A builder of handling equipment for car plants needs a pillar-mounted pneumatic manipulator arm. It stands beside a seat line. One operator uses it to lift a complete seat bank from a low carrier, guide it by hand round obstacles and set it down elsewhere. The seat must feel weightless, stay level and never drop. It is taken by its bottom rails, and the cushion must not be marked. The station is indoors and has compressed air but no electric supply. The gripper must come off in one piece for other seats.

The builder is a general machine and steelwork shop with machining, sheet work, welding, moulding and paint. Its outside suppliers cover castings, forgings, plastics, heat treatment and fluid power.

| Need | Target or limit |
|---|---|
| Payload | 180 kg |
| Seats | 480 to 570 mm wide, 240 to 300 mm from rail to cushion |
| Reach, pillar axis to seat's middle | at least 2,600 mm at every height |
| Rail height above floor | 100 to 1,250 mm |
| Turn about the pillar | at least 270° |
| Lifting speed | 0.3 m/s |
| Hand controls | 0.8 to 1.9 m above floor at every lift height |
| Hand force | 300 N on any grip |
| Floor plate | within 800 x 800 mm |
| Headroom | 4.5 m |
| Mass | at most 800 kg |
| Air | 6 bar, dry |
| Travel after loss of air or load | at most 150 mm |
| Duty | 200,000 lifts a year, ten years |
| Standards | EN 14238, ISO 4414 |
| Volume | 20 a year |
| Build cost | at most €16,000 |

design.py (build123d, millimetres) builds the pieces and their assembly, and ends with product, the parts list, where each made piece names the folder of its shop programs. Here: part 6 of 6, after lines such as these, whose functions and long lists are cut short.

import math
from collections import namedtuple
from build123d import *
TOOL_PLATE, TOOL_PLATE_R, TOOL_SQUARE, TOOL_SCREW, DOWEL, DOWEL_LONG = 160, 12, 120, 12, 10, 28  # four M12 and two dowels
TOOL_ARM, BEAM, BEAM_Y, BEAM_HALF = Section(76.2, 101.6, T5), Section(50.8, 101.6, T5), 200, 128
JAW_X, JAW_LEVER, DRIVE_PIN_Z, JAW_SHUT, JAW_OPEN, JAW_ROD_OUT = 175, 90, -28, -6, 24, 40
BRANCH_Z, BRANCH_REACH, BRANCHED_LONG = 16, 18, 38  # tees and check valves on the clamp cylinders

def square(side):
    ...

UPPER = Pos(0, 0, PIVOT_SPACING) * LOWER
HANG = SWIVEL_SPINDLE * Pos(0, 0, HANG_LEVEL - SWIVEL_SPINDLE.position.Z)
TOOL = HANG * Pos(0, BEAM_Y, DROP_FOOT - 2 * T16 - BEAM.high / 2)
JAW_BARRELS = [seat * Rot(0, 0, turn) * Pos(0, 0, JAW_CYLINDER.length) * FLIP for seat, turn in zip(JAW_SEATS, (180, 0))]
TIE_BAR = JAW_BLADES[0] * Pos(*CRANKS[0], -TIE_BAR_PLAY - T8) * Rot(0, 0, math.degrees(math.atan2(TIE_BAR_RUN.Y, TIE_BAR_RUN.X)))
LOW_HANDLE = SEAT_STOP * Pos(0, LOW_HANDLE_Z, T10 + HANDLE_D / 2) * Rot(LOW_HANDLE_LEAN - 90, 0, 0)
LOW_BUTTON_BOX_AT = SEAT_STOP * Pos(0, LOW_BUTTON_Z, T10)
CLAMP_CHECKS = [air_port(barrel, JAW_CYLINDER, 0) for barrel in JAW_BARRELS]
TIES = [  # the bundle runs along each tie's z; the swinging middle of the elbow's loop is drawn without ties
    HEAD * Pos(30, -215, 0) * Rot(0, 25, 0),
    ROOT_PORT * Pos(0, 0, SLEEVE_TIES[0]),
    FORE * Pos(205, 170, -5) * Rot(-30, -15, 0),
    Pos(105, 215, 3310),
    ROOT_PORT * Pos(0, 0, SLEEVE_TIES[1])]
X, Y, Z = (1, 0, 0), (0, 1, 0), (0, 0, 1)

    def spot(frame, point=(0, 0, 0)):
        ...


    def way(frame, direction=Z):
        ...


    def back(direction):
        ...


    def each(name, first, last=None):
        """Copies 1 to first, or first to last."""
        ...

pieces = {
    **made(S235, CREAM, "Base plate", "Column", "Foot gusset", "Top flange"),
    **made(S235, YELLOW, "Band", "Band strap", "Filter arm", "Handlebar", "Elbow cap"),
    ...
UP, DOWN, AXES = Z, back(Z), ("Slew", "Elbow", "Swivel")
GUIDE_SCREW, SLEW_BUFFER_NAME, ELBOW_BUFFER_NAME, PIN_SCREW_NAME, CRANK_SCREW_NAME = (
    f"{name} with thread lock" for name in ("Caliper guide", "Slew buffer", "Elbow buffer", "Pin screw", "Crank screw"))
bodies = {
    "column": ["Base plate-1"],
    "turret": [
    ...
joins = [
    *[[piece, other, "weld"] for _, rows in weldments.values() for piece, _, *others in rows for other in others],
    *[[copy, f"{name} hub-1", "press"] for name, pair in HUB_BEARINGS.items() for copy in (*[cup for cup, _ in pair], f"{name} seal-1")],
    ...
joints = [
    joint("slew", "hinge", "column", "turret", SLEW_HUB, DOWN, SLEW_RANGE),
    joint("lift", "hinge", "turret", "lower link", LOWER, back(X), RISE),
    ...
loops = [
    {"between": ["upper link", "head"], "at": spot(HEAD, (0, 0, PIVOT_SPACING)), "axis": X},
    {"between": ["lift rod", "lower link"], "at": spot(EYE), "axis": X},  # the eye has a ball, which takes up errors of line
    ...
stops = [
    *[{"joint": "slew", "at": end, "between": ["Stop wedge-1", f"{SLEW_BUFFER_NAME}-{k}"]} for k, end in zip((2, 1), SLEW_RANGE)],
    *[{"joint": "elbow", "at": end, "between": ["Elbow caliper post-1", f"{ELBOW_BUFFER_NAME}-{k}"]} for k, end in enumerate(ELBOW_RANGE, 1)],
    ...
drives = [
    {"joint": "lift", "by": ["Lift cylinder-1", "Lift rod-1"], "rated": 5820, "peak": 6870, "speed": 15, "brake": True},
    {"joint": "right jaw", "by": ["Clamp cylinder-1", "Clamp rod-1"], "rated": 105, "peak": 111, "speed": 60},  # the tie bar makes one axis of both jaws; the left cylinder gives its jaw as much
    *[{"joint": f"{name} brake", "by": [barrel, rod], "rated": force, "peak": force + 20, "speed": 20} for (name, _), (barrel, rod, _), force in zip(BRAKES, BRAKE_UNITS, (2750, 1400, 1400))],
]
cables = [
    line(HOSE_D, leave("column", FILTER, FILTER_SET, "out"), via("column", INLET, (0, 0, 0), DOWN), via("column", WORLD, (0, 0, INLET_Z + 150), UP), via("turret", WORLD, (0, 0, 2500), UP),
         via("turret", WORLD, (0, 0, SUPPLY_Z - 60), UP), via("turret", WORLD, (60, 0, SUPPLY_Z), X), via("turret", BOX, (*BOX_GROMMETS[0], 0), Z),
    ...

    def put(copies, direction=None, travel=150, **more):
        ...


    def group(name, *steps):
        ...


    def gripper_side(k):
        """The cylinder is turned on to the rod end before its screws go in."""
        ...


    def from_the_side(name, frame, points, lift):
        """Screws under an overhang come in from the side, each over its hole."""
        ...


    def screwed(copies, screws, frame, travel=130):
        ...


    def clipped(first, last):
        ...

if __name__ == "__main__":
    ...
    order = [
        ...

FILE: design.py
        group("tool", put("@tool frame"), put(each("Tool dowel", 2), UP, 30), *gripper_side(2), put("@tie bar", way(TIE_BAR, back(X)), 520), put(f"{CRANK_SCREW_NAME}-2", way(TOOL, Y), 50),
              *gripper_side(1), put(f"{CRANK_SCREW_NAME}-1", way(TOOL, Y), 50), put(each("Open grip", 3, 4), way(LOW_HANDLE), 130), put(each("Clamp button", 3, 4), way(LOW_HANDLE), 60),
              *screwed("Low button box-1", each("Button box screw", 3, 4), LOW_BUTTON_BOX_AT)),
        put("@tool", DOWN, 60), *from_the_side("Tool screw", HANG, [(x, 0) for x, _ in square(TOOL_SQUARE)], 40),

        *clipped(2, 3), *screwed(each("Hose guide", 3), each("Hose guide screw", 3), UPPER, 20),
        put(each("Cable tie", len(TIES)), in_place="tied"),
    ]

    product = {
        "name": "Pillar-mounted pneumatic manipulator arm, 180 kg",
        "yearly": 20,
        "pieces": pieces,
        "bodies": bodies,
        "joins": joins,
        "joints": joints,
        "loops": loops,
        "stops": stops,
        "drives": drives,
        "tools": [{"on": "Beam-1", "at": spot(TOOL, (0, 0, -BEAM.high / 2)), "payload_kg": 180}],
        "cables": cables,
        "order": order,
        "stands": False,
        "mounted": ["Base plate-1", *each("Anchor", 8)],  # the anchors' nuts pull against the part that is bonded in the floor, which isn't drawn
        "show": [
            {"move": {"lift": 12, "elbow": -75, "right jaw": JAW_OPEN}, "seconds": 1.5},
            {"move": {"lift": -14, "swivel": 60}, "seconds": 1},
            {"move": {"right jaw": 0}, "seconds": 0.5},
            {"move": {"lift": 38, "slew": 50, "elbow": -160, "swivel": -70}, "seconds": 2},
            {"move": {"lift": 0}, "seconds": 1},
            {"move": {"right jaw": JAW_OPEN}, "seconds": 0.5}],
        "carries": [{"on": each("Jaw shoe", 2), "newtons": 1770}],
        "spec": {
            "grams": 653000,
            "flows": [{"of": "air", "bar": 6, "in": spot(CLAMP_CHECKS[0], (0, 0, BRANCHED_LONG - 8)), "out": spot(JAW_BARRELS[0], (0, -30, 40)), "bore": 3}]},
    }
